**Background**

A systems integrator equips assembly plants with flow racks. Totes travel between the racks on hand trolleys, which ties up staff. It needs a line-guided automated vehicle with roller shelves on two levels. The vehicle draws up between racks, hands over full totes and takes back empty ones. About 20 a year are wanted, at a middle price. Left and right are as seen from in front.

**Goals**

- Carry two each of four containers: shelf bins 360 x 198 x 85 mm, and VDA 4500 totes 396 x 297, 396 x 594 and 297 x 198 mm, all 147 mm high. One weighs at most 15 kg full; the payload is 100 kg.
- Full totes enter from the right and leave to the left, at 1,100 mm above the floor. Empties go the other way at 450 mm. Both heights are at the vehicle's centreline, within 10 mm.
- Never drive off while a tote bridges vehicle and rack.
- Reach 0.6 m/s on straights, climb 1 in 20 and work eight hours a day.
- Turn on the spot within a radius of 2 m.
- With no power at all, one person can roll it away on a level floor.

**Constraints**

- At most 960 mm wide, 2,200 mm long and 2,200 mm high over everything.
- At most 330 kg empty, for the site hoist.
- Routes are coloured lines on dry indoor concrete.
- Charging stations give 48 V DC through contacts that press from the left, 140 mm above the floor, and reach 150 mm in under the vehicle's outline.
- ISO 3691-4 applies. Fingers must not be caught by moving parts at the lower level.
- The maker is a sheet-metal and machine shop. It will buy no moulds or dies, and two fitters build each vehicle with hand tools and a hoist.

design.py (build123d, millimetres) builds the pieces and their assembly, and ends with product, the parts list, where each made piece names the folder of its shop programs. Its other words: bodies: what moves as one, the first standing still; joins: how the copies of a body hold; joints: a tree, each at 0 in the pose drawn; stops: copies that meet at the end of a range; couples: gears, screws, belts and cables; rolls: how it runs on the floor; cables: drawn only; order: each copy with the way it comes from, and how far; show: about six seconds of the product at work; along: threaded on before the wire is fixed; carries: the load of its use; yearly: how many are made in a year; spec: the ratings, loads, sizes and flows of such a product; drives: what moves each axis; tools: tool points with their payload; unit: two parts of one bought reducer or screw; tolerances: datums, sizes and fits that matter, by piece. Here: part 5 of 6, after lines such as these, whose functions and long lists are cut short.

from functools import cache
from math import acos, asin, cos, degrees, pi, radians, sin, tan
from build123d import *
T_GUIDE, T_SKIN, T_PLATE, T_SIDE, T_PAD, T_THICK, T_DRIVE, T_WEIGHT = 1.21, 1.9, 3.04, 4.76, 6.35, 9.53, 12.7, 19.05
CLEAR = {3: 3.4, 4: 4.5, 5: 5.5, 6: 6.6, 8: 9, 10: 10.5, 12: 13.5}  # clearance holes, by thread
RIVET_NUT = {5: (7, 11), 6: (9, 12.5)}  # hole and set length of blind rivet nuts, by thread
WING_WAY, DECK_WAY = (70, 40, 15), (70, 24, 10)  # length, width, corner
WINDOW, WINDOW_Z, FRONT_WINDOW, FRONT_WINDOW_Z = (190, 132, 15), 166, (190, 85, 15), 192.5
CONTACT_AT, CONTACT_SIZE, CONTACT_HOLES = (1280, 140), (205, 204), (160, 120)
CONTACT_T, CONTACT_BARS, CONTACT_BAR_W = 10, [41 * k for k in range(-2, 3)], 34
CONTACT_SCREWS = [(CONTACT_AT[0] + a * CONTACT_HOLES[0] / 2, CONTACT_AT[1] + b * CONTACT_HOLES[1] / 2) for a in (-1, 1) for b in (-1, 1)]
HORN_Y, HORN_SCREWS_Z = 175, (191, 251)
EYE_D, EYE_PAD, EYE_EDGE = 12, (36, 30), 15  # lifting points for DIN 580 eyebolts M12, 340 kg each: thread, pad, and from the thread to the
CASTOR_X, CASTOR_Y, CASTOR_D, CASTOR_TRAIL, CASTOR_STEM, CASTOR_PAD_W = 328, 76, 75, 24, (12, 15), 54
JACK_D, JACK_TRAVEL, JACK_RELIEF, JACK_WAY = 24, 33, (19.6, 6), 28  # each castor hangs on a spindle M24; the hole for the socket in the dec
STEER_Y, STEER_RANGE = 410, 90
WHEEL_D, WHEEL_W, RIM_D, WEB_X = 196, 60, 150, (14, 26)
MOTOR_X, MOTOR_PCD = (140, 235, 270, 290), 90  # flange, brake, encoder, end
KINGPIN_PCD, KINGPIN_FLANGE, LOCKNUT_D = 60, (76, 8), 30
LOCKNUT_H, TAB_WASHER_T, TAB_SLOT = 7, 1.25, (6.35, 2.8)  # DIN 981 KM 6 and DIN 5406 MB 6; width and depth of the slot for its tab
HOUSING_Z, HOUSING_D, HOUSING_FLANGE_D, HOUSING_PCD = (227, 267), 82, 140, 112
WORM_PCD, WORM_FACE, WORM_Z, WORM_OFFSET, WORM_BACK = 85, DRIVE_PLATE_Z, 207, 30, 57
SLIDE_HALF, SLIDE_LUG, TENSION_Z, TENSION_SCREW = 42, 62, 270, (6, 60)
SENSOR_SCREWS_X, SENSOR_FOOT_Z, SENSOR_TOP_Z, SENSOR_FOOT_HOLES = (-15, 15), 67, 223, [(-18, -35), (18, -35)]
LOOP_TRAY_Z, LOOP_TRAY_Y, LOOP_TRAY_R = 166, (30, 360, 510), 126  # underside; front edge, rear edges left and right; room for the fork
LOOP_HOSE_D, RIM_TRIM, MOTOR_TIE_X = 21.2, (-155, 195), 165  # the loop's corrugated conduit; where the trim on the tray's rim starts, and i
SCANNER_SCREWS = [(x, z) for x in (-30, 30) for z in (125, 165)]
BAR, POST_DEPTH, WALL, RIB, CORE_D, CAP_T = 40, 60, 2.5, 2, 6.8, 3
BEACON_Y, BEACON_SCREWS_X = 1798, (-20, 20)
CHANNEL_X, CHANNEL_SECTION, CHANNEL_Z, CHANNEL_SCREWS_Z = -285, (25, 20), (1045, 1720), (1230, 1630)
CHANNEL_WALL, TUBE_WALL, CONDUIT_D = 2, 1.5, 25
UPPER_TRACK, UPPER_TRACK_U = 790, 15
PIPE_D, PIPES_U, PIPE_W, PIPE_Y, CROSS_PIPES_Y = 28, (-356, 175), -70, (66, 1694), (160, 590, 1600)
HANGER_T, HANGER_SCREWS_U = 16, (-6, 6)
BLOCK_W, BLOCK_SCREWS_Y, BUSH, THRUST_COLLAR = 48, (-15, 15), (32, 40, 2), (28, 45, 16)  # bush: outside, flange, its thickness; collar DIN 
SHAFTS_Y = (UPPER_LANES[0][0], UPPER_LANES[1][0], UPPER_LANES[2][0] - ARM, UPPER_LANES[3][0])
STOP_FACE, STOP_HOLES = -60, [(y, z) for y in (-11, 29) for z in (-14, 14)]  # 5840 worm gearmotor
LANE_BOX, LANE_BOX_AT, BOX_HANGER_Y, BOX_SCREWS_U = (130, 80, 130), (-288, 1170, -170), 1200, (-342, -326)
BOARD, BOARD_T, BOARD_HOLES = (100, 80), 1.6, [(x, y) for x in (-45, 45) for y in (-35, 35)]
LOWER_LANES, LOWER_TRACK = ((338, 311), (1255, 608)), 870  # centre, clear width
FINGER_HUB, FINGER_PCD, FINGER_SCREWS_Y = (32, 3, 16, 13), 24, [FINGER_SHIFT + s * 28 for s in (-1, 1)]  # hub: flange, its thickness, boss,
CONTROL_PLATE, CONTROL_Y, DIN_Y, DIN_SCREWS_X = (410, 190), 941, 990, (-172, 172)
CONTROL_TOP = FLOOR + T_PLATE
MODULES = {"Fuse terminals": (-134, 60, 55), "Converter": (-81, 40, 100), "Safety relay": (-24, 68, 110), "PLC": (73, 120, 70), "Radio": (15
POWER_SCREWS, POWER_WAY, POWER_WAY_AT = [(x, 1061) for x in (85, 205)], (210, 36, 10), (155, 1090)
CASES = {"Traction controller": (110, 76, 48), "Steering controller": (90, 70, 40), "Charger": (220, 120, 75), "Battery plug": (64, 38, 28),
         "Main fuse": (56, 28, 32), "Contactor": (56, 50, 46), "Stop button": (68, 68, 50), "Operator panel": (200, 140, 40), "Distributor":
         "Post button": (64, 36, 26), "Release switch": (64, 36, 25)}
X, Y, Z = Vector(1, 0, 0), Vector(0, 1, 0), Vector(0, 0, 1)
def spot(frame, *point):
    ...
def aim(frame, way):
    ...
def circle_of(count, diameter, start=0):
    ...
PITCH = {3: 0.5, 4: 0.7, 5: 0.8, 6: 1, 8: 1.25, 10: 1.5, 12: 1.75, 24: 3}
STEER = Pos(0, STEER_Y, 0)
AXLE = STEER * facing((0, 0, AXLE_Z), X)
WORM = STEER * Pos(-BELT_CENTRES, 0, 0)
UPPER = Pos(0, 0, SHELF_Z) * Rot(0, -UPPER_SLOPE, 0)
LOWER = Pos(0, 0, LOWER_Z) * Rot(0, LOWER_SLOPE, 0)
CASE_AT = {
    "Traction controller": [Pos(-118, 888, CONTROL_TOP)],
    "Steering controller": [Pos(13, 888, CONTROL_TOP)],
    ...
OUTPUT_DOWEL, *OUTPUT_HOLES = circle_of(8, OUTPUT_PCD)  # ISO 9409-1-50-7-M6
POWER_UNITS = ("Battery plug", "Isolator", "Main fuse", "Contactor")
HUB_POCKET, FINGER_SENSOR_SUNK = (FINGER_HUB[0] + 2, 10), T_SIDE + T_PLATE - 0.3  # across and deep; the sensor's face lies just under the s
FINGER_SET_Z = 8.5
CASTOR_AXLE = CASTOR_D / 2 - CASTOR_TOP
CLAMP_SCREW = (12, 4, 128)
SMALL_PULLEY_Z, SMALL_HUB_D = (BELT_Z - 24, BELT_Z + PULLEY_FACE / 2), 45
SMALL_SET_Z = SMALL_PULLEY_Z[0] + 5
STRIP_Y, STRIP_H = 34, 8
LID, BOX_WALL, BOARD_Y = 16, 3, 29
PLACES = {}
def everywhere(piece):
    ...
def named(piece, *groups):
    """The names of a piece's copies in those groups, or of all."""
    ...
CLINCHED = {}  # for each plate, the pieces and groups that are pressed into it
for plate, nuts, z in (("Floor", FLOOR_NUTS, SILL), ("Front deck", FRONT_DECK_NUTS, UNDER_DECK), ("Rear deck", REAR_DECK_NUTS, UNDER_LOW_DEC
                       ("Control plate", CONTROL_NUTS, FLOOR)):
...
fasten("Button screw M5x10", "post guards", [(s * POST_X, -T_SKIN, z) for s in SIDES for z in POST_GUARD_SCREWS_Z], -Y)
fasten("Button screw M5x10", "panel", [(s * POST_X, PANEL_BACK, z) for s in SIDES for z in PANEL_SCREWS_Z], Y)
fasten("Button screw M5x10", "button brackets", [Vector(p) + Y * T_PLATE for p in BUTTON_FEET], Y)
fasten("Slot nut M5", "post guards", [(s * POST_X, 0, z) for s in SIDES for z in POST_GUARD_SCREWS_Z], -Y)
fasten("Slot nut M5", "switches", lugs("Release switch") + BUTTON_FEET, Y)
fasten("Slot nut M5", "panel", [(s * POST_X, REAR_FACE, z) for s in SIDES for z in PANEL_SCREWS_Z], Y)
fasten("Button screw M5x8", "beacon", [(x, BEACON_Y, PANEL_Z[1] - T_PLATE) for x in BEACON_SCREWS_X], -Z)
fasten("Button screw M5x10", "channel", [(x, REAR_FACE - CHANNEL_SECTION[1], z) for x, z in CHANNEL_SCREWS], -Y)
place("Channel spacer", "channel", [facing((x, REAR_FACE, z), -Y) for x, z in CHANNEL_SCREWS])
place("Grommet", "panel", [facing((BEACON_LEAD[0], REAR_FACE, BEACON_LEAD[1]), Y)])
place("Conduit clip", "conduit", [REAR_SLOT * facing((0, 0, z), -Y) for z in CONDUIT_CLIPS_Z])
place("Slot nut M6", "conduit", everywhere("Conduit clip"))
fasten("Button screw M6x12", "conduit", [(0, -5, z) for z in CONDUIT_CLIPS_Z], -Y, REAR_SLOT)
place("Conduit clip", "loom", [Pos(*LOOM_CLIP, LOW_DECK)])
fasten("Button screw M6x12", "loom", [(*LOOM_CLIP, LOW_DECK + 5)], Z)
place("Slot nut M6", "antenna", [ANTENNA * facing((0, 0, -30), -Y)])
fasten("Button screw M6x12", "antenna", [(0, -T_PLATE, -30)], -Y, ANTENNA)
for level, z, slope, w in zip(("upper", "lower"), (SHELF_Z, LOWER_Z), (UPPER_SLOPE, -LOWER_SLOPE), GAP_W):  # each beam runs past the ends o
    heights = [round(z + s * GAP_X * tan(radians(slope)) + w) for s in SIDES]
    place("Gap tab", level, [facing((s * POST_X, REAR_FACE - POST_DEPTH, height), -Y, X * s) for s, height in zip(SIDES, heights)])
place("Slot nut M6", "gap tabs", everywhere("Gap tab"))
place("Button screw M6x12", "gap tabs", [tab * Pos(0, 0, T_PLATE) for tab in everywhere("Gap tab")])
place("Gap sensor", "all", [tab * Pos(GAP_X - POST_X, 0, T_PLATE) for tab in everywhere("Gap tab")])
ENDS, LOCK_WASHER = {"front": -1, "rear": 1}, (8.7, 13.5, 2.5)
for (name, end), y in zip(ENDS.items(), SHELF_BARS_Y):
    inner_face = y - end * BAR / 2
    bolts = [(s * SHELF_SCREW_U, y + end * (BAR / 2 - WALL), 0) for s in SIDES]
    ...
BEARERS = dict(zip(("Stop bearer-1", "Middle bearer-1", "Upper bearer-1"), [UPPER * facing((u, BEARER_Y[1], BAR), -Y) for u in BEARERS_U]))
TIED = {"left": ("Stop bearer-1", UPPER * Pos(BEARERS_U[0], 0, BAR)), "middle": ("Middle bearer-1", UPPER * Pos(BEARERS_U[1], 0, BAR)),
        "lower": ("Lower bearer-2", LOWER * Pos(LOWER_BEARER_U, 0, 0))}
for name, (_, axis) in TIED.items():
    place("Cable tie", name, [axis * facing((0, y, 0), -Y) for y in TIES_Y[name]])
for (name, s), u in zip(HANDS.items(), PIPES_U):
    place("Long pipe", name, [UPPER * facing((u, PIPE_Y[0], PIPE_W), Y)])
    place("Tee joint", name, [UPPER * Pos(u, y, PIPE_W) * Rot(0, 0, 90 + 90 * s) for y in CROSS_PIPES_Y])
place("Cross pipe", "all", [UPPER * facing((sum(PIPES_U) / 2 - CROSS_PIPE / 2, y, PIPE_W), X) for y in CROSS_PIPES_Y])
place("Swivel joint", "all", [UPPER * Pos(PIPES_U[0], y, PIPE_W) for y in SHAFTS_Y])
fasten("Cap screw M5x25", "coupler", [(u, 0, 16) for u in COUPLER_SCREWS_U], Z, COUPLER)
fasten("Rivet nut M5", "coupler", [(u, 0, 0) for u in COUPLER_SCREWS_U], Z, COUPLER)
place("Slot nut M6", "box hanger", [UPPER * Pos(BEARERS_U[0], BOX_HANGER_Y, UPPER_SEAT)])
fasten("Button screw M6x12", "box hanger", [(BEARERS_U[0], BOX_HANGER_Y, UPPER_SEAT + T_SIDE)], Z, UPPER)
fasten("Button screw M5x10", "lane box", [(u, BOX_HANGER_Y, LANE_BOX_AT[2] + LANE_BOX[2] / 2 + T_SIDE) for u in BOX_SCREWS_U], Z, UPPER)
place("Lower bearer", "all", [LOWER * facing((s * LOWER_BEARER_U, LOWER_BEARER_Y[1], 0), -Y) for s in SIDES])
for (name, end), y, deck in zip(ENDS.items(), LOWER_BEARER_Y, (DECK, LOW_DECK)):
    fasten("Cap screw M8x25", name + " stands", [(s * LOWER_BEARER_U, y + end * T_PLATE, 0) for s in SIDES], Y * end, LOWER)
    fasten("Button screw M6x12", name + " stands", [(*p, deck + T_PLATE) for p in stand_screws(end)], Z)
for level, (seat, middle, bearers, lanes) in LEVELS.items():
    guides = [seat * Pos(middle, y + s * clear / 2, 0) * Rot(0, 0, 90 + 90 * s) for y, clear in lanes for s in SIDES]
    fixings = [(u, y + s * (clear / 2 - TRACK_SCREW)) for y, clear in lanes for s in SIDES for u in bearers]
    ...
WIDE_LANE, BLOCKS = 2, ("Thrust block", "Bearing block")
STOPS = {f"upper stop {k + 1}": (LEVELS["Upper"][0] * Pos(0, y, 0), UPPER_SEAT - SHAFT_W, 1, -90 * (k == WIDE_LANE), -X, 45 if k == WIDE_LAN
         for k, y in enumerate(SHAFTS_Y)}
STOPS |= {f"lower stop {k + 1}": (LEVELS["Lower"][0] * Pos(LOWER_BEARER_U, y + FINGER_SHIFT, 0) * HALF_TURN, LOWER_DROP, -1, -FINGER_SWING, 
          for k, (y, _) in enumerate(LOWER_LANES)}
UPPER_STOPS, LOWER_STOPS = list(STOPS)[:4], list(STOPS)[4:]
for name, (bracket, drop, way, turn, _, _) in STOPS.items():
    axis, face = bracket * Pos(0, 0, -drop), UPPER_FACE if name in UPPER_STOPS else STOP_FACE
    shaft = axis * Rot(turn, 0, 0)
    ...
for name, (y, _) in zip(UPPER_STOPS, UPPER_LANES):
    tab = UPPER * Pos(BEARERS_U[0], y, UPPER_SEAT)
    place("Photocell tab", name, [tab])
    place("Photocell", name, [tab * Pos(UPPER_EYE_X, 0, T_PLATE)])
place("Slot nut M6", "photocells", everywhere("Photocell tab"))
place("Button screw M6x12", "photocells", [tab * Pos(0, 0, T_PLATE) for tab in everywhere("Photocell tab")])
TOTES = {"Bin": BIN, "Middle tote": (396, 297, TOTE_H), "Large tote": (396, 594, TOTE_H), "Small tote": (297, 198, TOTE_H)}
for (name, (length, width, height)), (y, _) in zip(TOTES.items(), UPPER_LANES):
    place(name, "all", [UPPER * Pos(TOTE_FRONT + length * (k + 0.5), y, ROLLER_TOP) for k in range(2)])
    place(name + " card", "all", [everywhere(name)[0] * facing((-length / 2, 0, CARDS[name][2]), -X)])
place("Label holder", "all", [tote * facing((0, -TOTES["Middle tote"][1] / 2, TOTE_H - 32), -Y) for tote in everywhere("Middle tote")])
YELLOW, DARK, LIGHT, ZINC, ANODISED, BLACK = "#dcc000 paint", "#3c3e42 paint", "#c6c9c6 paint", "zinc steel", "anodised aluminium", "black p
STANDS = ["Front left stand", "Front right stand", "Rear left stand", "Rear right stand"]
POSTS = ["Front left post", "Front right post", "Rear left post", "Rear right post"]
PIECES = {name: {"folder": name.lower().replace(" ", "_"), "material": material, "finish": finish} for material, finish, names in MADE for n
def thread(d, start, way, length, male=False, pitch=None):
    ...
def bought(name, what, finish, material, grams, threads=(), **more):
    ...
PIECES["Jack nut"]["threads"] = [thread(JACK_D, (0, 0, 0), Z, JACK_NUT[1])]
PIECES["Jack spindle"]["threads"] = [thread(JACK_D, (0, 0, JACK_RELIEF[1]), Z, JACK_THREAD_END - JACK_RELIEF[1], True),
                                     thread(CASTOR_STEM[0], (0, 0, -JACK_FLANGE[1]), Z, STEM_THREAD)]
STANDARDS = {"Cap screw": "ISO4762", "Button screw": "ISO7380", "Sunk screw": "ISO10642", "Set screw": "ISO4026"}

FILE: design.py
PIECES |= {name: {"bought": f"{STANDARDS[name.rpartition(' ')[0]]} {name.split()[-1]}"} for name in PLACES if name.rpartition(" ")[0] in STANDARDS}
PIECES |= {name: piece | {"finish": ZINC} for name, piece in PIECES.items() if name.startswith("Button screw")}
PIECES |= {"Axle screw": {"bought": "ISO7380 M10x100", "finish": "blackened steel"}, "Tension screw": {"bought": "ISO4017 M6x60"}, "Washer": {"bought": "ISO7089 M8"},
           "Limit pin": {"bought": "ISO2338 12x35"}, "Dowel": {"bought": "ISO2338 6x32"}, "Hub dowel": {"bought": "ISO2338 6x16"}, "Standoff": {"bought": "STANDOFF M3x10"},
           "Clinch nut M5": {"bought": "CLINCH M5"}, "Clinch nut M6": {"bought": "CLINCH M6"}, "Clinch stud": {"bought": "STUD M5x15"},
           "Nylon nut": {"bought": "ISO7040 M5"}, "Gland": {"bought": "GLAND M12"},
           "Wheel bearing inner": {"bought": "BEARING 6204"}, "Wheel bearing outer": {"bought": "BEARING 6204"},
           "Stub bearing inner": {"bought": "BEARING 6004"}, "Stub bearing outer": {"bought": "BEARING 6004"}}
for d in (5, 6, 8):
    bought(f"Slot nut M{d}", f"T-slot nut with spring ball, slot 8, M{d}", ZINC, "steel", 13, [thread(d, (0, 0, -1), -Z, 9.5)])
for d, (_, length) in RIVET_NUT.items():
    bought(f"Rivet nut M{d}", f"blind rivet nut M{d}, knurled, with small countersunk head, {length + 3:g} long before setting", ZINC, "steel", d - 3, [thread(d, (0, 0, 0), -Z, length)])
for name, length, grams in (("Duct spacer", BAR - CHANNEL_WALL, 15), ("Channel spacer", CHANNEL_SECTION[1] - CHANNEL_WALL, 7)):
    bought(name, f"male-female hexagon spacer M5, {length} long", ZINC, "steel", grams, [thread(5, (0, 0, 0), -Z, 7, True), thread(5, (0, 0, length), -Z, 11)])
bought("Type plate", "self-adhesive blank rating plate 115 x 60", ANODISED, "aluminium", 18)
for name, d, grams in (("Eye plug", CLEAR[EYE_D], 1), ("Jack plug", JACK_WAY, 3)):
    bought(name, f"soft push-in blanking plug for a {d} hole", "#dcc000 plastic", "TPE", grams)
bought("Trunking", "self-adhesive mini trunking 25 x 16, cut to 355", "#3c3e42 plastic", "PVC", 40)
bought("Grommet", "cable grommet for a 12 hole in 3 mm sheet", "black rubber", "rubber", 1)
for name, way, t in (("Wing trim", WING_WAY, T_SIDE), ("Deck trim", DECK_WAY, T_PLATE), ("Power trim", POWER_WAY, T_PLATE),
                     ("Front window trim", FRONT_WINDOW, T_PLATE), ("Window trim", WINDOW, T_PLATE)):
    length = 2 * (way[0] + way[1]) - round((8 - 2 * pi) * way[2])
    bought(name, f"edge grommet strip for {t:.0f} mm sheet, cut to {length}", "black rubber", "rubber", round(length / 50))
bought("Rim trim", f"rounded PVC edge trim, cut to {radians(RIM_TRIM[1]) * LOOP_TRAY_R:.0f}", BLACK, "PVC", 9)
bought("Cable tie", "cable tie 4.8 x 200", BLACK, "PA6", 1)
bought("Motor tie", "cable tie 4.8 x 360", BLACK, "PA6", 2)
bought("Spring pin", "slotted spring pin ISO 8752 6 x 32", "blackened steel", "spring steel", 4)
bought("Finger hub", "flange hub 32 x 13 for an 8 shaft, with set screw thread M4", "nickel", "steel", 28, [thread(4, (0, FINGER_HUB[2] / 2, FINGER_SET_Z), -Y, 4)])
bought("Foam pad", "self-adhesive EPDM foam strip 40 x 6, 300 long", "black rubber", "foam", 10)
bought("Circlip", "circlip DIN 471 20 x 1.2", "blackened steel", "spring steel", 2, flexible=True)
bought("Lock washer", "wedge-locking washer pair M8, 8.7 x 13.5 x 2.5", ZINC, "steel", 2)
bought("Thrust collar", "shaft collar DIN 705 A 28", ZINC, "steel", 118, [thread(8, (0, THRUST_COLLAR[1] / 2, 0), -Y, 8.5)])
bought("Bush", "flanged polymer plain bush 28 x 32 x 18", BLACK, "PA6", 6)
bought("Coupling", "Oldham coupling 32 x 41, 9 Nm, clamp hubs with square bore 12 and D bore 8", "aluminium", "aluminium", 75)
bought("Key", "parallel key DIN 6885 A 10 x 8 x 32", "steel", "steel", 19)  # 35 MPa on its flank at the rated torque, 69 at the peak
bought("Locknut", "bearing locknut DIN 981 KM 6, M30 x 1.5", "steel", "steel", 43, [thread(LOCKNUT_D, (0, 0, 0), Z, LOCKNUT_H, pitch=1.5)])
bought("Tab washer", "lock washer DIN 5406 MB 6", "steel", "steel", 8)
bought("Taper bearing cone", "cone and rollers of the separable taper roller bearing 32007 X, packed with grease", "steel", "steel", 130)
bought("Taper bearing cup", "cup of the separable taper roller bearing 32007 X", "steel", "steel", 95)
bought("Bearing seal", "Nilos ring 32007 XAV", ZINC, "steel", 5)
bought("Shim", "shim rings DIN 988 35 x 45, about 0.5 in all, for 0.03 of preload", "steel", "steel", 3)
bought("Grease nipple", "grease nipple DIN 71412 A M6", ZINC, "steel", 3, [thread(6, (0, 0, 0), -Z, 4, True)])
bought("Belt", "toothed belt HTD 760-8M-20", "black rubber", "rubber", 85)
bought("Small pulley", "toothed pulley HTD 24-8M-20, bored 14 with keyway", "blackened steel", "steel", 650, [thread(5, (0, SMALL_HUB_D / 2, SMALL_SET_Z), -Y, 15.5)])
bought("Steering pulley", "toothed pulley HTD 72-8M-20, bored 35 H7 with keyway", "blackened steel", "cast iron", 2900)
bought("Angle sensor", "touchless absolute angle sensor, 360 deg, 14 bit, two channels, 24 V 0.5 W", BLACK, "PBT", 20)
bought("Angle magnet", "position magnet in a plastic carrier 16 x 7.5", BLACK, "PBT", 5)
STEERING_UNIT = "geared DC motor 24 V 80 W, 1500 rpm, with encoder and 50:1 worm gear, 14 Nm"
bought("Worm gearbox", STEERING_UNIT, "#8d96a0 paint", "aluminium", 1150, [thread(8, (x, y, WORM_FACE), -Z, 14) for x, y in circle_of(4, WORM_PCD, 45)])
bought("Worm gearbox shaft", STEERING_UNIT, "steel", "steel", 150)
bought("Steering motor", STEERING_UNIT, "black paint", "steel", 1500)
GEARBOX = "flange planetary gearbox size 090, 30:1, 110 Nm, lip sealed, 8 holes on 109, output ISO 9409-1-50-7-M6"
bought("Gearbox case", GEARBOX, "#70757c paint", "steel", 2000, [thread(5, (x, y, MOTOR_X[0]), -Z, 14) for x, y in circle_of(4, MOTOR_PCD, 45)])
bought("Gearbox output", GEARBOX, "steel", "steel", 1200, [thread(6, (x, y, WEB_X[1]), Z, 14) for x, y in OUTPUT_HOLES])
bought("Gearbox input", GEARBOX, "steel", "steel", 180, [thread(4, (CLAMP_SCREW[0], -0.75, CLAMP_SCREW[2]), -Y, 10)])
MOTOR = "brushless servo motor 24 V 400 W, 2500 rpm, 1.53 Nm, with 2 Nm spring-applied brake and encoder"
for name, finish, grams in (("Traction stator", "black paint", 1700), ("Traction rotor", "steel", 800), ("Traction brake", ZINC, 650), ("Traction encoder", BLACK, 80)):
    bought(name, MOTOR, finish, "steel", grams)
bought("Drive tyre", "bond-on polyurethane tyre 196 x 60 on a steel band, bore 150, 550 kg", "#b9862f plastic", "polyurethane", 1500)
bought("Rear wheel", "cast iron wheel 200 x 50 with polyurethane tread, 700 kg", "#55585c paint", "cast iron", 2900)
bought("Rear tyre", "cast iron wheel 200 x 50 with polyurethane tread, 700 kg", "#b9862f plastic", "polyurethane", 520)
CASTOR = "spring-loaded swivel castor 75 mm with stem M12, 150 N at this height, 8 N/mm, travel 20 mm up and 12 down, 120 kg on its stop"
bought("Castor head", CASTOR, ZINC, "steel", 290, [thread(CASTOR_STEM[0], (0, 0, 0), Z, CASTOR_STEM[1], True)])
bought("Castor fork", CASTOR, ZINC, "steel", 850)
bought("Castor wheel", CASTOR, "#b9862f plastic", "polyurethane", 160)
STOP_UNIT = "geared DC motor 5840, 24 V 10 W, with Hall encoder and self-locking worm gear, 16 rpm, 3 Nm"
bought("Stop motor", STOP_UNIT, "#9a9c9e paint", "zinc", 350, [thread(4, (0, y, z), X, 8) for y, z in STOP_HOLES])
bought("Stop motor shaft", STOP_UNIT, "steel", "steel", 20)
for level, length, kind in (("Upper", UPPER_TRACK, " and damped rollers for 0.35 m/s"), ("Lower", LOWER_TRACK, "")):  # full totes above, empties below
    bought(level + " track", f"roller track with fixing flange{kind}, rollers 28 at 33 pitch, {length} long", ZINC, "steel", round(0.98 * length))
    bought(level + " rollers", PIECES[level + " track"]["bought"], "#ecebe0 plastic", "PP", round(0.3 * length))
bought("Post cap", "soft push-in profile end cap 40 x 60", "#c6c9c6 plastic", "TPE", 8)
bought("Bar cap", "soft push-in profile end cap 40 x 40", BLACK, "TPE", 6)
bought("Pipe plug", "soft push-in pipe end plug 28", BLACK, "TPE", 6)
bought("Tee joint", "pipe clamp, tee joint 28", "black paint", "steel", 130)
bought("Swivel joint", "pipe clamp, swivel cross joint 28 with polymer bush", "black paint", "steel", 160)
bought("Cable clip", "cable clip 25", BLACK, "PA6", 8)
bought("Loop clamp", "ribbed clamp for corrugated conduit 21", BLACK, "PA6", 8)
bought("Conduit clip", "conduit clip 25 on a standoff arm", "#55585c plastic", "PA6", 12)
SCANNER = "safety laser scanner 24 V 8 W, 190 deg, 4 m, two OSSD outputs and a warning field"
bought("Scanner", SCANNER, "#3a3c3a paint", "aluminium", 950, [thread(5, (x, 0, z), -Y, 8) for x, z in SCANNER_SCREWS])
bought("Scanner head", SCANNER, "#121214 plastic", "PC", 300)
bought("Barrel sensor", "ultrasonic sensor M18, 24 V 1 W", BLACK, "PBT", 45, [thread(18, (0, 0, -20), Z, 20, True, 1)])
bought("Proximity sensor", "inductive proximity sensor M12, 4 mm range, 24 V 0.2 W", "nickel", "brass", 25, [thread(12, (0, 0, -T_DRIVE), Z, T_DRIVE, True, 1)])
bought("Photocell", "diffuse photocell M12, 24 V 0.4 W", "nickel", "brass", 22, [thread(12, (0, 0, -22), Z, 22, True, 1)])
bought("Shut sensor", "short inductive proximity sensor M12, 4 mm range, 24 V 0.2 W", "nickel", "brass", 22, [thread(12, (0, 0, -HANGER_T), Z, HANGER_T, True, 1)])
bought("Finger sensor", "flush inductive proximity sensor M12, 2 mm range, 24 V 0.2 W", "nickel", "brass", 22,
       [thread(12, (0, 0, -FINGER_SENSOR_SUNK), Z, FINGER_SENSOR_SUNK, True, 1)])
bought("Gap sensor", "time-of-flight laser photocell M12, class 1, set to 1.6 m, 24 V 0.5 W", "nickel", "brass", 25, [thread(12, (0, 0, -22), Z, 22, True, 1)])
bought("Distance sensor", "optical distance sensor 24 V 2 W", "#3a3c40 plastic", "ABS", 90)
bought("Reflector", "prism reflector 50 x 50", "#a9aaa6 plastic", "acrylic", 9)
for name, finish in (("White lamp", "white plastic"), ("Amber lamp", "#ffb400 plastic")):
    bought(name, f"{name.split()[0].lower()} LED signal lamp M16, 24 V 0.5 W", finish, "PC", 15, [thread(16, (0, 0, -22), Z, 22, True, 1)])
bought("Horn", "electronic sounder 24 V 1 W", BLACK, "ABS", 120, [thread(5, (0, z - sum(HORN_SCREWS_Z) / 2, 0), Z, 9) for z in HORN_SCREWS_Z])
for name, what, grams in (("Line sensor", "optical line sensor with white LED lighting, 24 V 3 W, CAN", 280), ("Tag reader", "RFID floor tag reader 24 V 2 W", 300)):
    bought(name, what, "#2f3134 plastic", "ABS", grams, [thread(5, (x, y, 0), -Z, 8) for x, y in SENSOR_FOOT_HOLES])
CONTACTS = "charging contact plate, 4 poles and pilot, 48 V DC 60 A"
bought("Contact plate", CONTACTS, "#62666c plastic", "PA6", 520, [thread(6, (y - CONTACT_AT[0], z - CONTACT_AT[1], 0), Z, 8.5) for y, z in CONTACT_SCREWS])
bought("Contact bar", CONTACTS, "nickel", "brass", 218)
bought("Battery", "sealed lead battery 12 V 80 Ah with terminal caps and carrying straps", "#4a4d52 plastic", "ABS", 24000)
bought("Link fuse", "insulated clamp-on battery terminal fuse 58 V 100 A", BLACK, "PA6", 60)
bought("DIN rail", "DIN rail 35 x 7.5", ZINC, "steel", 130)

for name, what, finish, grams in (
        ("Fuse terminals", "DIN rail clip-on fuse terminal block 32 V, with fuses of 25 A (charger), 6 A (lanes), 6 A (logic) and 2 A (brake)", "#a9aaa6 plastic", 250),
        ("Converter", "DIN rail clip-on DC/DC converter 24 V to 24 V, 100 W", "#b8bcc2 paint", 450),
        ("Safety relay", "DIN rail clip-on configurable safety relay 24 V 4 W, PL e, with pulse-tested inputs and monitored, force-guided two-channel 8 A contacts", "#e8c800 plastic", 450),
        ("PLC", "DIN rail clip-on PLC 24 V 8 W with CAN and RS-485", "#59636e plastic", 450),
        ("Radio", "DIN rail clip-on WLAN bridge 24 V 4 W", "#2d5f9a plastic", 200),
        ("Traction controller", "servo controller 24 V, 25 A, 60 A peak, with two-channel STO and a logic supply that precharges its DC link", "#1f55b5 paint", 520),
        ("Steering controller", "servo controller 24 V, 6 A, 15 A peak, with two-channel STO, a logic supply that precharges its DC link, sensor inputs and its own fuse", "#1f55b5 paint", 300),
        ("Charger", "on-board DC charger 24 V 20 A for lead batteries, with blocking diode and thermal cut-out", "#b8bcc2 paint", 2300),
        ("Battery plug", "keyed two-pole battery connector 120 A", "red plastic", 110),
        ("Main fuse", "fuse holder with 63 A fuse", BLACK, 70),
        ("Contactor", "contactor 100 A with mirror contact, coil 24 V 7 W", BLACK, 350),
        ("Release switch", "hold-to-run key switch 24 V with spring return, in a slim box with cable entry, two changeover contacts", "#8d9096 plastic", 90),
        ("Operator panel", "operator display 7 inch, 24 V 6 W", "#2f3134 plastic", 700),
        ("Distributor", "M12 distribution box 24 V 8 A with bus inputs", "#a9aaa6 plastic", 300),
        ("Optical coupler", "optical data coupler 24 V 2 W", "#9c9a94 plastic", 150)):
    bought(name, what, finish, "aluminium" if "paint" in finish else "PC", grams)
bought("Isolator", "battery isolator switch 100 A", BLACK, "PA6", 150)
bought("Isolator knob", "battery isolator switch 100 A", "red plastic", "PA6", 12)
bought("Stop button", "emergency stop switch in a box with cable entry, two break contacts 24 V", "#e8c800 plastic", "PC", 160)
bought("Stop button head", PIECES["Stop button"]["bought"], "red plastic", "PC", 20)
bought("Post button", "slim emergency stop switch for profiles, with cable entry, two break contacts 24 V", "#e8c800 plastic", "PC", 60)
bought("Post button head", PIECES["Post button"]["bought"], "red plastic", "PC", 12)
bought("Lane box", "enclosure 130 x 130 x 80 with screwed lid, brass inserts and self-sealing cable entries", "#8e8a7e plastic", "ABS", 210,
       [thread(3, (x, BOARD_Y, z), Y, 7) for x, z in BOARD_HOLES]
       + [thread(5, (u - LANE_BOX_AT[0], BOX_HANGER_Y - LANE_BOX_AT[1], LANE_BOX[2] / 2), -Z, 7) for u in BOX_SCREWS_U])
bought("Lane box lid", PIECES["Lane box"]["bought"], "#8e8a7e plastic", "ABS", 90)
BEACON = "two-colour LED signal tower 24 V 3 W on a pole"
bought("Beacon pole", BEACON, "#c6c9c6 plastic", "PC", 220, [thread(5, (x, 0, 0), Z, 7) for x in BEACON_SCREWS_X] + [thread(12, (0, 0, 0), Z, 7, pitch=1.5)])
bought("Green beacon", BEACON, "#58e0a0 plastic", "PC", 70)
bought("Amber beacon", BEACON, "#b08a10 plastic", "PC", 70)
bought("Antenna", "WLAN whip antenna, M12 foot", "#44505a plastic", "ABS", 30, [thread(12, (0, 0, -12), Z, 12, True, 1)])
for name, what, grams in (("Bin", "shelf bin 360 x 198 x 85", 420), ("Middle tote", "R-KLT 4315", 1290), ("Large tote", "R-KLT 6415", 2100),
                          ("Small tote", "R-KLT 3215", 570)):
    bought(name, what + " with card", "#1b2a78 plastic" if name == "Bin" else "#1c3a8a plastic", "PP", grams, prop=True)
    bought(name + " card", what + " with card", "#7d8090 plastic" if name == "Bin" else "#c8605a plastic", "PP", 10, prop=True)
bought("Label holder", PIECES["Middle tote"]["bought"], "#d8dade plastic", "PP", 13, prop=True)

# ---------------------------------------------------------------- bodies and joints


def one(*pieces):
    return [f"{piece}-1" for piece in pieces]


BODIES = {
    "chassis": ["Floor-1"],
    "fork": one("Kingpin", "Pulley spacer", "Cone spacer", "Shim", "Key", "Steering pulley", "Tab washer", "Locknut", "Angle magnet", "Fork bridge", "Limit pin", "Gear cheek",
                "Bearing cheek", "Motor tie", "Stub bearing outer", "Gearbox case", "Traction stator", "Traction brake", "Traction encoder", "Line sensor")
    + [f"{piece}-{k}" for piece in ("Taper bearing cone", "Bearing seal") for k in (1, 2)]
    + named("Sensor bracket", "line sensor") + named("Loop clamp", "fork") + named("Cap screw M6x16")
    + named("Cap screw M8x30", *CHEEKS) + named("Dowel", *CHEEKS) + named("Cap screw M5x20") + named("Button screw M5x12", "fork clip")
    + named("Button screw M6x12", "line sensor") + named("Button screw M5x8", "line sensor"),
    "drive wheel": one("Wheel hub", "Hub dowel", "Drive tyre", "Stub axle", "Stub bearing inner", "Circlip", "Gearbox output") + named("Cap screw M6x30"),
    "traction rotor": one("Traction rotor", "Gearbox input", "Cap screw M4x12"),
    "steering drive": one("Worm gearbox shaft", "Small pulley") + named("Set screw M5x10", "small pulley"),
}


def hinge(name, on, moves, frame, way, **more):
    return {"name": name, "type": "hinge", "on": on, "moves": moves, "at": list(frame.position), "axis": list(aim(frame, way)), **more}


JOINTS = [
    hinge("steering", "chassis", "fork", STEER * Pos(0, 0, sum(HOUSING_Z) / 2), Z, range=[-STEER_RANGE, STEER_RANGE]),
    hinge("traction", "fork", "drive wheel", AXLE, Z),
    hinge("traction rotor", "fork", "traction rotor", AXLE * Pos(0, 0, MOTOR_X[0]), Z),
    hinge("steering drive", "chassis", "steering drive", WORM * Pos(0, 0, WORM_FACE), Z),
]
DRIVES = [  # 0.51 Nm x 50 x 0.55 x 3 x 0.95 on the fork, whose wheel has no trail and so needs no brake; 1.53 Nm x 30 x 0.9 on the wheel
    {"joint": "steering", "by": ["Worm gearbox-1", "Worm gearbox shaft-1"], "rated": 40, "peak": 80, "speed": 60},
    {"joint": "traction", "by": ["Traction stator-1", "Traction rotor-1"], "rated": 41, "peak": 100, "speed": 440, "brake": True},
]
WHEELS, HOMES, JACK_TURN = [["traction", "Drive tyre-1"]], [], 360 * JACK_TRAVEL / PITCH[JACK_D]
for k, name in enumerate(HANDS, 1):
    BODIES[name + " rear wheel"] = [f"Rear wheel-{k}", f"Rear tyre-{k}"] + named("Wheel bearing outer", name)
    BODIES[name + " castor"], BODIES[name + " castor wheel"] = [f"Castor fork-{k}"], [f"Castor wheel-{k}"]
    jack, nut = name + " jack", f"Jack nut-{k}"
    BODIES[jack] = [f"Jack spindle-{k}", f"Spring pin-{k}", f"Castor head-{k}"]
    JOINTS.append(hinge(jack, "chassis", jack, JACKS[name], -Z, type="screw", pitch=PITCH[JACK_D], range=[0, JACK_TURN], holds_by=[BODIES[jack][0], nut]))
    HOMES += [{"joint": jack, "at": at, "between": [copy, nut]} for at, copy in zip((0, JACK_TURN), BODIES[jack])]
    JOINTS += [hinge(name + " rear wheel", "chassis", name + " rear wheel", REAR_WHEELS[name], Z),
               hinge(name + " castor", jack, name + " castor", CASTORS[name] * Pos(0, 0, -16), Z),
               hinge(name + " castor wheel", name + " castor", name + " castor wheel", CASTORS[name] * Pos(0, CASTOR_TRAIL, CASTOR_AXLE), X)]
    WHEELS += [[name + " rear wheel", f"Rear tyre-{k}"], [name + " castor wheel", f"Castor wheel-{k}"]]
for name, (bracket, drop, _, _, way, angle) in STOPS.items():
    BODIES[name] = [copy for piece in ("Stop motor shaft", "Stop finger", "Finger hub", "Button screw M4x6", "Set screw M4x5", "Coupling", "Stop shaft", "Thrust collar",
                                       "Cap screw M8x20", "Stop collar", "Stop pin", "Set screw M6x8", "Arm joint", "Stop arm", "Counterweight")
                    for copy in named(piece, name, *[f"{name} {block}" for block in BLOCKS])]
    BODIES[name] += named("Dowel", "arm") + named("Set screw M6x8", "arm") + named("Cap screw M6x20", "counterweight") if name == UPPER_STOPS[WIDE_LANE] else []
    JOINTS.append(hinge(name, "chassis", name, bracket * Pos(STOP_FACE, 0, -drop), way, range=[0, angle]))
    DRIVES.append({"joint": name, "by": named("Stop motor", name) + named("Stop motor shaft", name), "rated": 3, "peak": 7, "speed": 96})
HOMES += [{"joint": name, "at": 0, "between": named("Cap screw M8x20", name + " Thrust block") + named("Dowel", name)} for name in UPPER_STOPS]
# Totes roll in at the high side and out at the low one, each by itself; a lane's two are one body on a slide that starts at the pin
for k, (name, stop) in enumerate(zip(TOTES, UPPER_STOPS), 1):
    BODIES[f"totes {k}"] = named(name) + named(name + " card") + (named("Label holder") if name == "Middle tote" else [])
    JOINTS.append({"name": f"lane {k}", "type": "slide", "on": "chassis", "moves": f"totes {k}", "at": list(everywhere(name)[0].position), "axis": list(aim(UPPER, -X)),
                   "range": [0, UPPER_TRACK + 20], "after": {stop: STOPS[stop][5]}, "comes_out": True, "lifts_off": True, "holds_by": [name + "-1", *named("Stop pin", stop)]})

# MIG welds of the chassis
SIDE_PLATES = one("Left side plate", "Right side plate")
JOINS = [[a, b, "weld"] for a in SIDE_PLATES
         for b in one("Floor", "Front bulkhead", "Bulkhead", "Drive plate", "Front plate", "Rear plate", "Front deck", "Rear deck") + ["Bulkhead-2"]]
JOINS += [["Floor-1", b, "weld"] for b in one("Front bulkhead", "Bulkhead", "Rear plate") + ["Bulkhead-2"]]
JOINS += [["Front deck-1", "Front plate-1", "weld"], ["Front deck-1", "Front bulkhead-1", "weld"], ["Rear deck-1", "Rear plate-1", "weld"]]
for k, name in enumerate(("Left", "Right"), 1):
    JOINS += [[f"{name} skin-1", b, "weld"] for b in one("Front plate", "Front deck", f"{name} side plate") + [f"Castor pad-{k}", f"Skid-{k}"]]
    JOINS += [[f"{name} wheel housing-1", b, "weld"] for b in one("Rear deck", "Rear plate", f"{name} side plate")]
    JOINS += [[f"{piece}-{k}", f"{name} side plate-1", "weld"] for piece in ("Castor pad", "Skid", "Axle boss")] + [[f"Jack nut-{k}", f"Castor pad-{k}", "weld"]]
for piece in ("Post pad", "Lifting pad"):
    JOINS += [[pad, f"{name.title()} deck-1", "weld"] for name in ENDS for pad in named(piece, name)]
    JOINS += [[pad, wall, "weld"] for pad, wall in zip(named(piece), one("Left skin", "Right skin", "Left wheel housing", "Right wheel housing"))]
JOINS += [["Scanner bumper-1", "Scanner guard-1", "weld"]]

# Bonded, pressed and clamped
JOINS += [[f"Side skirt-{k}", skin, "glue"] for k, skin in enumerate(one("Left skin", "Right skin"), 1)]
JOINS += [[f"Rear skirt-{k}", plate, "glue"] for k, plate in enumerate(SIDE_PLATES, 1)]
JOINS += [["Type plate-1", "Left skin-1", "glue"], ["Trunking-1", "Rear left post-1", "glue"], ["Angle magnet-1", "Kingpin-1", "glue"], ["Link fuse-1", "Battery-1", "clamp"]]
JOINS += [["Front skirt-1", "Front plate-1", "glue"], ["Drive tyre-1", "Wheel hub-1", "glue"], ["Limit pin-1", "Fork bridge-1", "press"],
          ["Stub bearing inner-1", "Stub axle-1", "press"], ["Circlip-1", "Stub axle-1", "snap"], ["Traction rotor-1", "Gearbox input-1", "clamp"]]
JOINS += [["Type plate-2", "Front cover-1", "glue"], ["Rim trim-1", "Loop tray-1", "glue"], ["Motor tie-1", "Traction stator-1", "tie"],
          ["Taper bearing cone-1", "Kingpin-1", "press"], ["Hub dowel-1", "Wheel hub-1", "press"]]
JOINS += [[pin, spindle, "press"] for pin, spindle in zip(named("Spring pin"), named("Jack spindle"))]
JOINS += [[plug, f"{name.title()} deck-1", "press"] for name in ENDS for plug in named("Eye plug", name) + named("Jack plug") * (name == "front")]
JOINS += [[pad, strap, "glue"] for pad, strap in zip(named("Foam pad"), named("Battery strap"))]
JOINS += [[copy, plate + "-1", "press"] for plate, groups in CLINCHED.items() for piece, name in groups for copy in named(piece, name)]
JOINS += [[*named("Dowel", name), *named("Thrust block", name), "press"] for name in UPPER_STOPS] + [[*named("Dowel", "arm"), "Arm joint-1", "press"]]
JOINS += [[dowel, "Fork bridge-1", "press"] for dowel in named("Dowel", *CHEEKS)]
JOINS += [[*named("Bush", f"{name} {block}"), *named(block, name), "press"] for name in UPPER_STOPS for block in BLOCKS]
JOINS += [[*named("Coupling", name), *named(shaft, name), "clamp"] for name in UPPER_STOPS for shaft in ("Stop shaft", "Stop motor shaft")]
RIVETED = {"Front shelf bar-1": named("Rivet nut M5", "front", "coupler"), "Rear shelf bar-1": named("Rivet nut M5", "rear")}
RIVETED |= {bearer: named("Rivet nut M6", *[f"{name} {block}" for name in UPPER_STOPS]) for bearer, block in zip(BEARERS, BLOCKS)}
JOINS += [[nut, bar, "crimp"] for bar, nuts in RIVETED.items() for nut in nuts]
JOINS += [[tie, bearer, "tie"] for name, (bearer, _) in TIED.items() for tie in named("Cable tie", name)]
JOINS += [[f"Taper bearing cup-{k}", "Bearing housing-1", "press"] for k in (1, 2)]
JOINS += [[ring, f"Rear wheel-{k}", "press"] for k, name in enumerate(HANDS, 1) for ring in named("Wheel bearing outer", name)]
JOINS += [[copy, "Control plate-1", "press"] for copy in named("Standoff")] + [[copy, "DIN rail-1", "clamp"] for copy in one(*MODULES)]
JOINS += [[cap, post, "press"] for cap, post in zip(named("Post cap"), one(*POSTS))]
JOINS += [[cap, bar, "press"] for name in ENDS for cap, bar in zip(named("Bar cap", name), BEARERS)]
JOINS += [[plug, pipe, "press"] for name in ENDS for plug, pipe in zip(named("Pipe plug", name), named("Long pipe"))]
JOINS += [[tee, pipe, "clamp"] for name in HANDS for tee, cross in zip(named("Tee joint", name), named("Cross pipe")) for pipe in (cross, *named("Long pipe", name))]
JOINS += [[joint, "Long pipe-1", "clamp"] for joint in named("Swivel joint")] + [[clip, "Conduit-1", "clamp"] for clip in named("Conduit clip", "conduit")]


# ---------------------------------------------------------------- order of assembly


def put(copies, way=None, travel=None, **more):
    copies = [copies] if isinstance(copies, str) else copies
    return {"put": copies, **({"from": list(way), "travel": travel} if way else {}), **more}


def along(piece, group, travel, way=Z):
    """A group of screws or sensors comes in along its own axis."""
    return put(named(piece, group), aim(PLACES[piece][group][0], way), travel)


def screws(piece, *groups):
    return [along(piece, group, int(piece.rpartition("x")[2]) + 2) for group in groups]


def group(name, *steps):
    return {"group": name, "steps": list(steps)}


def cased(name, k=1, travel=70, also=()):
    copy = f"{name}-{k}"
    return [put([copy, *also], aim(CASE_AT[name][k - 1], Z), travel), along(CASE_FIXINGS[copy], copy, 14)]


def clinched(plate):
    """A plate and what is pressed into it, before it is welded or painted."""
    return [put(plate + "-1"), *[along(piece, name, 20, -Z if piece == "Clinch stud" else Z) for piece, name in CLINCHED[plate]]]


UP, ACROSS, LOW_UP = aim(UPPER, Z), aim(UPPER, X), aim(LOWER, Z)

ORDER = [
    *clinched("Floor"), *[group(plate, *clinched(plate)) for plate in ("Front bulkhead", "Front plate", "Front deck", "Rear deck")],
    put(["@Front bulkhead", "Bulkhead-1", "Bulkhead-2"], Z, 50), put("Left side plate-1", -X, 50), put("Drive plate-1", X, 50), put("Right side plate-1", X, 50),
    *[along("Axle boss", name, 40) for name in HANDS], put("@Front plate", -Y, 50), put("Rear plate-1", Y, 50), put("@Rear deck", Z, 120),
    put("Left wheel housing-1", -X, 130), put("Right wheel housing-1", X, 130), put("@Front deck", Z, 50), put(named("Post pad") + named("Lifting pad"), -Z, 320),
    put(named("Castor pad") + named("Skid"), -Z, 180), put(named("Jack nut"), -Z, 200), put("Left skin-1", -X, 130), put("Right skin-1", X, 130),
    put(named("Deck trim") + one("Power trim") + named("Grommet", "deck") + named("Eye plug") + named("Jack plug"), Z, 100),
]
for name, s in HANDS.items():
    ORDER += [put(named("Wing trim", name), path=[[-s * 45, 0, 0], [0, 0, 120]]),
              put(named("Front window trim", name) + named("Window trim", name), path=[[0, 40, 0], [-s * 100, 0, 0], [0, 0, 260]])]
ORDER += [
    group("steering bearing", put("Bearing housing-1"), along("Grease nipple", "housing", 40), put("Taper bearing cup-1", -Z, 30), put("Taper bearing cup-2", Z, 30)),
    put("@steering bearing", -Z, 260), *screws("Cap screw M10x25", "housing"), *screws("Cap screw M10x12", "hard stops"),
    put("Motor slide-1", Z, 100), put("Tension screw-1", path=[[TENSION_SCREW[1] + 2, 0, 0], [0, 0, 100]]),
    put(one("Worm gearbox", "Worm gearbox shaft", "Steering motor"), -Z, 300), put(named("Washer"), Z, 100), *screws("Cap screw M8x30", "gearmotor"),
    put("Small pulley-1", Z, 100), put(named("Set screw M5x10", "small pulley"), path=[[0, 45, 0], [0, 0, 100]]),
    group("loop tray", put("Loop tray-1"), put("Rim trim-1", Z, 60)), put("@loop tray", path=[[-3, 0, 0], [0, 0, -200]]),
    put(named("Button screw M5x8", "right tray"), path=[[-70, 0, 0], [0, -90, 0], [0, 0, 200]]),
    put(named("Button screw M5x8", "left tray"), path=[[-40, 0, 0], [0, 0, -200]]),
    put(named("Loop clamp", "chassis"), -X, 40), put(named("Button screw M5x12", "chassis clip"), path=[[-70, 0, 0], [0, 40, 0], [0, 0, 200]]),
    *[step for name in HANDS for step in (put(named("Cable clip", name + " nose"), path=[[0, 0, 10], [-HANDS[name] * 30, 0, 0], [0, 0, 100]]),
                                          *screws("Button screw M5x12", name + " nose clip"))],
    group("tag reader", put(named("Sensor bracket", "tag reader")), put("Tag reader-1", -Z, 20), *screws("Button screw M5x8", "tag reader")),
    put("@tag reader", -Z, 240), put(named("Button screw M6x12", "tag reader"), path=[[0, -100, 0], [0, 0, -220]]),
    group("fork",
          put("Fork bridge-1"), put("Kingpin-1", Z, 20), *screws("Cap screw M6x16", "kingpin"), put("Limit pin-1", Z, 20),
          *[along("Dowel", name, 20) for name in CHEEKS], put("Gear cheek-1", X, 20), *screws("Cap screw M8x30", "gear cheek"),
          put(one("Gearbox case", "Gearbox output", "Gearbox input"), X, 50), *screws("Cap screw M5x20", "gearbox"),
          group("wheel", put("Wheel hub-1"), put("Drive tyre-1", X, 70), put("Hub dowel-1", X, 20)), put("@wheel", -X, 100),
          group("stub", put("Stub axle-1"), put(one("Stub bearing inner", "Stub bearing outer"), -X, 20), put("Circlip-1", -X, 20)), put("@stub", -X, 80),
          *[put(copy, path=[[-32, 0, 0], [0, x / 2, y / 2], [-40, 0, 0]]) for copy, (x, y) in zip(named("Cap screw M6x30"), OUTPUT_HOLES)],
          put("Bearing cheek-1", -X, 30), *screws("Cap screw M8x30", "bearing cheek"),
          put(one("Traction stator", "Traction rotor", "Traction brake", "Traction encoder"), X, 40), *screws("Cap screw M5x20", "motor"),
          along("Cap screw M4x12", "clamp", 50), put(named("Loop clamp", "fork"), X, 40), *screws("Button screw M5x12", "fork clip"),
          group("line sensor", put(named("Sensor bracket", "line sensor")), put("Line sensor-1", -Z, 20), *screws("Button screw M5x8", "line sensor")),
          put("@line sensor", -Y, 30), *screws("Button screw M6x12", "line sensor"), put("Motor tie-1", in_place="tied"),
          put("Bearing seal-1", Z, 100), put("Taper bearing cone-1", Z, 100), put("Cone spacer-1", Z, 100)),
    # The fork rises on a trolley jack, with the lower cone pressed on; the rest of the head goes on from above, through the hatch
    put("@fork", -Z, 320), *[put(copy, Z, 100) for copy in ("Shim-1", "Taper bearing cone-2", "Bearing seal-2", "Pulley spacer-1")], put("Key-1", X, 20),
    put("Steering pulley-1", Z, 80), put("Tab washer-1", Z, 60), put("Locknut-1", Z, 60),
    put("Belt-1", in_place="wound"),  # endless: it is laid over the pulleys with the gearmotor slid in, and then tensioned
    along("Proximity sensor", "limits", 100), put("Angle magnet-1", Z, 30),
    group("angle sensor", put("Angle bracket-1"), put("Angle sensor-1", Z, 20), *screws("Button screw M4x10", "angle sensor")),
    put("@angle sensor", Z, 100), *screws("Button screw M5x12", "angle bracket"),
]
for k, (name, s) in enumerate(HANDS.items(), 1):
    (inner_a, inner_b), (outer_a, outer_b) = (named(piece, name) for piece in ("Wheel bearing inner", "Wheel bearing outer"))
    ORDER += [group(name + " rear wheel", put([f"Rear wheel-{k}", f"Rear tyre-{k}"]), put([inner_a, outer_a], -X, 30), put(named("Wheel spacer", name), X, 60),
                    put([inner_b, outer_b], X, 30)),
              put(f"@{name} rear wheel", path=[[s * 4, 0, 0], [0, 0, -210]]), along("Rear axle", name, 120), along("Axle screw", name, 130),
              group(name + " jack", put(f"Jack spindle-{k}"), put([f"Castor head-{k}", f"Castor fork-{k}", f"Castor wheel-{k}"], -Z, 20)), put(f"@{name} jack", -Z, 250),
              put(f"Spring pin-{k}", path=[[-HANDS[name] * 110, 0, 0], [0, 60, 0], [0, 0, 150]])]
ORDER += [
    put("Horn-1", path=[[0, 50, 0], [0, 0, -270]]), *screws("Button screw M5x8", "horn"),
    put(["Contact plate-1", *[f"Contact bar-{k + 1}" for k in range(len(CONTACT_BARS))]], -X, 130),
    put(named("Button screw M6x12", "contact plate"), path=[[130, 0, 0], [0, 0, 220]]), *cased("Charger", travel=220),
    group("controls", *clinched("Control plate"), put(named("Standoff"), -Z, 20), *cased("Traction controller"), *cased("Steering controller"),
          put("DIN rail-1", Z, 70), *screws("Button screw M5x8", "DIN rail"), *[put(copy, X, 360) for copy in one(*MODULES)],
          put(named("Lane board", "lower"), Z, 120), *screws("Cap screw M3x8", "lower")),
    put("@controls", Z, 220), *screws("Button screw M5x10", "control plate"),
    *[put(tray, Z, 220) for tray in named("Battery tray")], put(["Battery-1", "Battery-2"], Z, 220),
    *[group(f"strap {k}", put(f"Battery strap-{k}"), put(f"Foam pad-{k}", -Z, 190)) for k in (1, 2)],
    put(["@strap 1", "@strap 2"], Z, 220), *screws("Button screw M6x12", "strap"), put("Link fuse-1", Z, 40),

    group("scanner", put("Scanner guard-1"), put("Scanner bumper-1", Z, 30), put(one("Scanner", "Scanner head"), Z, 180), *screws("Button screw M5x8", "scanner")),
    put(named("Grommet", "nose"), -Y, 30), put("White lamp-1", -Y, 30), put("Amber lamp-1", -Y, 30), put("@scanner", -Y, 30), *screws("Button screw M6x12", "scanner guard"),
    put("Sensor rail-1", -Y, 150), *screws("Button screw M6x16", "rail"), put(named("Slot nut M6", "rail left"), -X, 150), put(named("Slot nut M6", "rail right"), X, 150),
    put(["Sensor tab-1", "Sensor tab-2", "Distance sensor-1", "Reflector-1"], -Y, 120), *screws("Button screw M6x12", "rail fittings"),
    put(["Barrel sensor-1", "Barrel sensor-2"], -Y, 120), put(["Front skirt-1", "Side skirt-1", "Side skirt-2", "Rear skirt-1", "Rear skirt-2"], -Z, 60),
    put("Type plate-1", -X, 20), put(named("Duct spacer"), Z, 120), put("Cable duct-1", Z, 120), *screws("Button screw M5x10", "duct"),
    put(named("Conduit clip", "loom"), Z, 120), *screws("Button screw M6x12", "loom"),
    group("power box", *clinched("Power box back"), *[step for name in POWER_UNITS for step in cased(name, also=one("Isolator knob") if name == "Isolator" else ())],
          *cased("Contactor", 2)),
    put("@power box", Z, 120), *screws("Button screw M5x10", "power back"),
]
for name in STOPS:
    motor, across = named("Stop motor", name) + named("Stop motor shaft", name), aim(STOPS[name][0], X)
    if name in LOWER_STOPS:
        steps = [put(named("Stop plate", name)), put(motor, across, 30), *screws("Sunk screw M4x10", name),
                 group(name + " finger", put(named("Stop finger", name)), put(named("Finger hub", name), -across, 20), *screws("Button screw M4x6", name)),
                 put(f"@{name} finger", -across, 25), *screws("Set screw M4x5", name), put(named("Finger guide", name), -across, 25),
                 put(named("Lower motor bracket", name), LOW_UP, 40), *screws("Button screw M6x20", name), along("Photocell", name, 30), along("Finger sensor", name, 20)]
    else:
        steps = [put(named("Upper motor bracket", name)), put(motor, across, 30), *screws("Cap screw M4x10", name), put(named("Coupling", name), -across, 20)]
    ORDER.append(group(name, *steps))
ORDER += [
    put(one(*STANDS), Z, 160), *screws("Button screw M6x12", "front stands", "rear stands"),
    *[group(f"lower bearer {k + 1}", put(bearer), put(named("Slot nut M6", "Lower tracks")[k::2] + (named("Slot nut M6", *LOWER_STOPS) if k else []), Y, 1500))
      for k, bearer in enumerate(named("Lower bearer"))],
    put(["@lower bearer 1", "@lower bearer 2"], Z, 100), *screws("Cap screw M8x25", "front stands", "rear stands"),
    *[step for name in LOWER_STOPS for step in (put("@" + name, LOW_UP, 100), *screws("Button screw M6x12", name))],
    put(named("Lower guide"), LOW_UP, 100), put(named("Lower track") + named("Lower rollers"), LOW_UP, 100), *screws("Button screw M6x12", "Lower tracks"),

    group("front frame", put("Front left post-1"), put(named("Crossbar", "front"), X, 20), *screws("Cap screw M8x25", "left front crossbars"),
          put("Front right post-1", X, 20), *screws("Cap screw M8x25", "right front crossbars"),
          put(named("Slot nut M8", "front posts") + named("Slot nut M5", "post guards", "switches"), Z, 800)),
    put("@front frame", Z, 170), *screws("Cap screw M8x25", "front posts"),
    group("rear frame", put("Rear left post-1"), put(named("Crossbar", "rear"), X, 20), *screws("Cap screw M8x25", "left rear crossbar"),
          put("Rear right post-1", X, 20), *screws("Cap screw M8x25", "right rear crossbar"),
          put(named("Slot nut M8", "rear posts") + named("Slot nut M6", "conduit", "antenna", "gap tabs") + named("Slot nut M5", "panel"), Z, 1170)),
    put("@rear frame", Y, 100), *screws("Cap screw M8x25", "rear posts"), put(named("Post cap"), Z, 20),
    *cased("Release switch"), put(one("Left button bracket", "Right button bracket"), Y, 50), *screws("Button screw M5x10", "button brackets"),
    *[step for k in (1, 2) for step in cased("Post button", k, travel=120, also=[f"Post button head-{k}"])],
    group("front shelf bar", put("Front shelf bar-1"), along("Rivet nut M5", "front", 15), along("Rivet nut M5", "coupler", 15)),
    group("rear shelf bar", put("Rear shelf bar-1"), along("Rivet nut M5", "rear", 15)), put(["@front shelf bar", "@rear shelf bar"], Z, 700),
    *[along("Cap screw M8x12", name, 55) for name in ENDS], put(named("Slot nut M8", "front shelf bar", "rear shelf bar"), ACROSS, 800),
    put("Optical coupler-1", -Y, 80), *screws("Cap screw M5x25", "coupler"),
    group("pipe frame", put(named("Long pipe", "left")),
          *[put(copy, Y, 1560) for _, copy in sorted(zip(CROSS_PIPES_Y + SHAFTS_Y, named("Tee joint", "left") + named("Swivel joint")))], put(named("Cross pipe"), ACROSS, 50),
          group("right pipe", put(named("Long pipe", "right")), put(named("Tee joint", "right"), Y, 1560)), put("@right pipe", ACROSS, 50),
          *[step for name, end in ENDS.items()
            for step in (put(named("Pipe hanger", name), Y * end, 60), *screws("Set screw M6x6", name), put(named("Pipe plug", name), Y * end, 20))]),
    put("@pipe frame", path=[list(UP * -30), list(ACROSS * 800)]), *screws("Cap screw M5x25", "front hangers", "rear hangers"),
]
TRACK_NUTS = named("Slot nut M6", "Upper tracks")
BEARER_NUTS = (TRACK_NUTS[::2] + named("Slot nut M6", "box hanger", "photocells"), named("Slot nut M6", *UPPER_STOPS), TRACK_NUTS[1::2])
for k, (bearer, nuts) in enumerate(zip(BEARERS, BEARER_NUTS)):
    riveted = [put(RIVETED[bearer], ACROSS * (1 - 2 * k), 15)] if bearer in RIVETED else []
    ORDER.append(group(f"upper bearer {k + 1}", put(bearer), *riveted, put(nuts, Y, 1640), *[put(named("Bar cap", name)[k], Y * end, 20) for name, end in ENDS.items()]))
ORDER += [
    put([f"@upper bearer {k}" for k in (1, 2, 3)], Z, 700), put(named("Lock washer"), UP, 30), *screws("Cap screw M8x40", *ENDS),
    group("lane box", put("Lane box-1"), put(named("Lane board", "upper"), -Y, 70), *screws("Cap screw M3x8", "upper"), put("Lane box lid-1", -Y, 20),
          put("Box hanger-1", UP, 20), *screws("Button screw M5x10", "lane box")),
    put("@lane box", path=[list(ACROSS * 80), list(UP * 900)]), *screws("Button screw M6x12", "box hanger"),
]
for name in UPPER_STOPS:
    for block, inward, fitting in zip(BLOCKS, (ACROSS, -ACROSS), ("Dowel", "Shut sensor")):
        end, lift = f"{name} {block}", [list(inward * 45), list(UP * 700)]
        ORDER += [group(end, put(named(block, name)), put(named("Bush", end), inward, 20), put(named(fitting, name), ACROSS, 20)),
                  put("@" + end, path=lift), *[put(named(piece, end), path=lift) for piece in ("Cap screw M6x20", "Thrust collar")]]
    weight = named("Counterweight", name)
    flag = name + " Bearing block"
    ORDER += [put(weight, UP, 700)] * len(weight) + [put(named("Stop shaft", name), -ACROSS, 440), *screws("Cap screw M8x20", name + " Thrust block"),
                                                     put(named("Cap screw M8x20", flag), path=[list(aim(PLACES["Cap screw M8x20"][flag][0], Z) * 100), list(ACROSS * 600)])]
    ORDER += screws("Cap screw M6x20", "counterweight") * len(weight) + [put("@" + name, path=[list(ACROSS * 45), list(UP * 700)]), *screws("Button screw M6x12", name)]
    if named("Stop arm", name):
        ORDER += [put("Arm joint-1", -ACROSS, 60), put("Stop arm-1", Y, 60), put(named("Dowel", "arm"), -ACROSS, 40), put(named("Stop collar", name), Y, 40),
                  put(named("Stop pin", name), UP, 100), *screws("Set screw M6x8", name, "arm")]
    else:
        ORDER += [put(named("Stop collar", name), -ACROSS, 60), put(named("Stop pin", name), UP, 100), *screws("Set screw M6x8", name)]
ORDER += [
    put(named("Photocell tab"), UP, 200), *screws("Button screw M6x12", "photocells"), put(named("Photocell", *UPPER_STOPS), UP, 200),
    put(named("Bin guide") + named("Upper guide"), UP, 200), put(named("Upper track") + named("Upper rollers"), UP, 200), *screws("Button screw M6x12", "Upper tracks"),
    put(one("Left post guard", "Right post guard"), -Y, 150), *screws("Button screw M5x10", "post guards"),
    group("conduit", put("Conduit-1"), put(named("Conduit clip", "conduit"), Z, 300)), put("@conduit", -X, 140), *screws("Button screw M6x12", "conduit"),
    put("Antenna bracket-1", -Y, 40), *screws("Button screw M6x12", "antenna"), put("Antenna-1", Z, 30),
    put("Trunking-1", Y, 70), put(named("Gap tab"), -Y, 20), *screws("Button screw M6x12", "gap tabs"), put(named("Gap sensor"), -Y, 30),
    group("panel", *clinched("Rear panel"), put(named("Grommet", "panel"), -Y, 20),
          put(one("Beacon pole", "Green beacon", "Amber beacon"), Z, 20), *screws("Button screw M5x8", "beacon"), put("Gland-1", -Z, 20),
          *cased("Stop button", 1, also=["Stop button head-1"]), *cased("Stop button", 2, also=["Stop button head-2"]), *cased("Operator panel"), *cased("Distributor"),
          put(named("Channel spacer"), -Y, 30), put("Panel channel-1", -Y, 30), *screws("Button screw M5x10", "channel")),
    put("@panel", Y, 60), *screws("Button screw M5x10", "panel"), put(named("Cable tie"), in_place="tied"),

    # The covers go on last, under the finished rack, the way they come off for service
    put("Front cover-1", path=[[0, 0, 2], [0, 100, 0], [-760, 0, 0]]), put("Type plate-2", Z, 20), put("Control cover-1", path=[[0, 0, 50], [-700, 0, 0]]),
    *[put(cover, path=[[0, 0, 4], [0, 8, 0], [0, 0, 46], [across, 0, 0], [0, -50, 0], [-500, 0, 0]]) for cover, across in (("Battery cover-1", -245), ("Battery cover-2", -2))],
    put(named("Button screw M5x10", "front cover"), path=[[0, 0, 250], [760, 0, 0]]), put(named("Button screw M5x10", "bay covers"), path=[[0, 0, 400], [760, 0, 0]]),
    put("Power box hood-1", path=[[0, 0, 300], [700, 0, 0]]), *screws("Button screw M5x8", "hood left", "hood right"),
]
for name in TOTES:
    holders = named("Label holder") if name == "Middle tote" else []
    ORDER += [put([f"{name}-1", *named(name + " card"), *holders[:1]], UP, 200), put([f"{name}-2", *holders[1:]], UP, 200)]



def rounded_way(body, d, corners):
    """Points and directions along a run of straights, bent at four diameters where there is room."""
    corners = [Vector(p) for p in corners]
    legs = [b - a for a, b in zip(corners, corners[1:])]
    ways = [leg.normalized() for leg in legs]
    wanted = [0, *(4 * d * tan(radians(a.get_angle(b)) / 2) for a, b in zip(ways, ways[1:])), 0]
    room = [min(1, leg.length / (a + b + 1e-9)) for leg, a, b in zip(legs, wanted, wanted[1:])]
    points = [(corners[0], ways[0])]
    for k, corner in enumerate(corners[1:-1]):
        reach = wanted[k + 1] * min(room[k], room[k + 1])
        points += [(corner - ways[k] * reach, ways[k]), (corner + ways[k + 1] * reach, ways[k + 1])]
    points.append((corners[-1], ways[-1]))
    kept = [p for p, before in zip(points, [None, *points]) if before is None or (p[0] - before[0]).length > 0.5]
    return [[body, [round(v, 2) for v in p], [round(v, 4) for v in way]] for p, way in kept]


def cable(d, *corners, finish="black rubber", on_fork=()):
    return {"d": d, "finish": finish, "through": (rounded_way("fork", d, on_fork) if on_fork else []) + rounded_way("chassis", d, corners)}


def terminal(name, x=0, row=-1):
    """A place on the terminal strip of a rail module or a controller."""
    if name in MODULES:
        return Vector(MODULES[name][0] + x, DIN_Y + row * STRIP_Y, CONTROL_TOP + MODULES[name][2] + STRIP_H)
    return spot(CASE_AT[name][0], x, 0, CASES[name][2] + STRIP_H)


def down_to(end, z):
    return [(end.X, end.Y, z), end]


def jumper(d, start, end, z, **more):
    return cable(d, start, (start.X, start.Y, z), *down_to(end, z), **more)
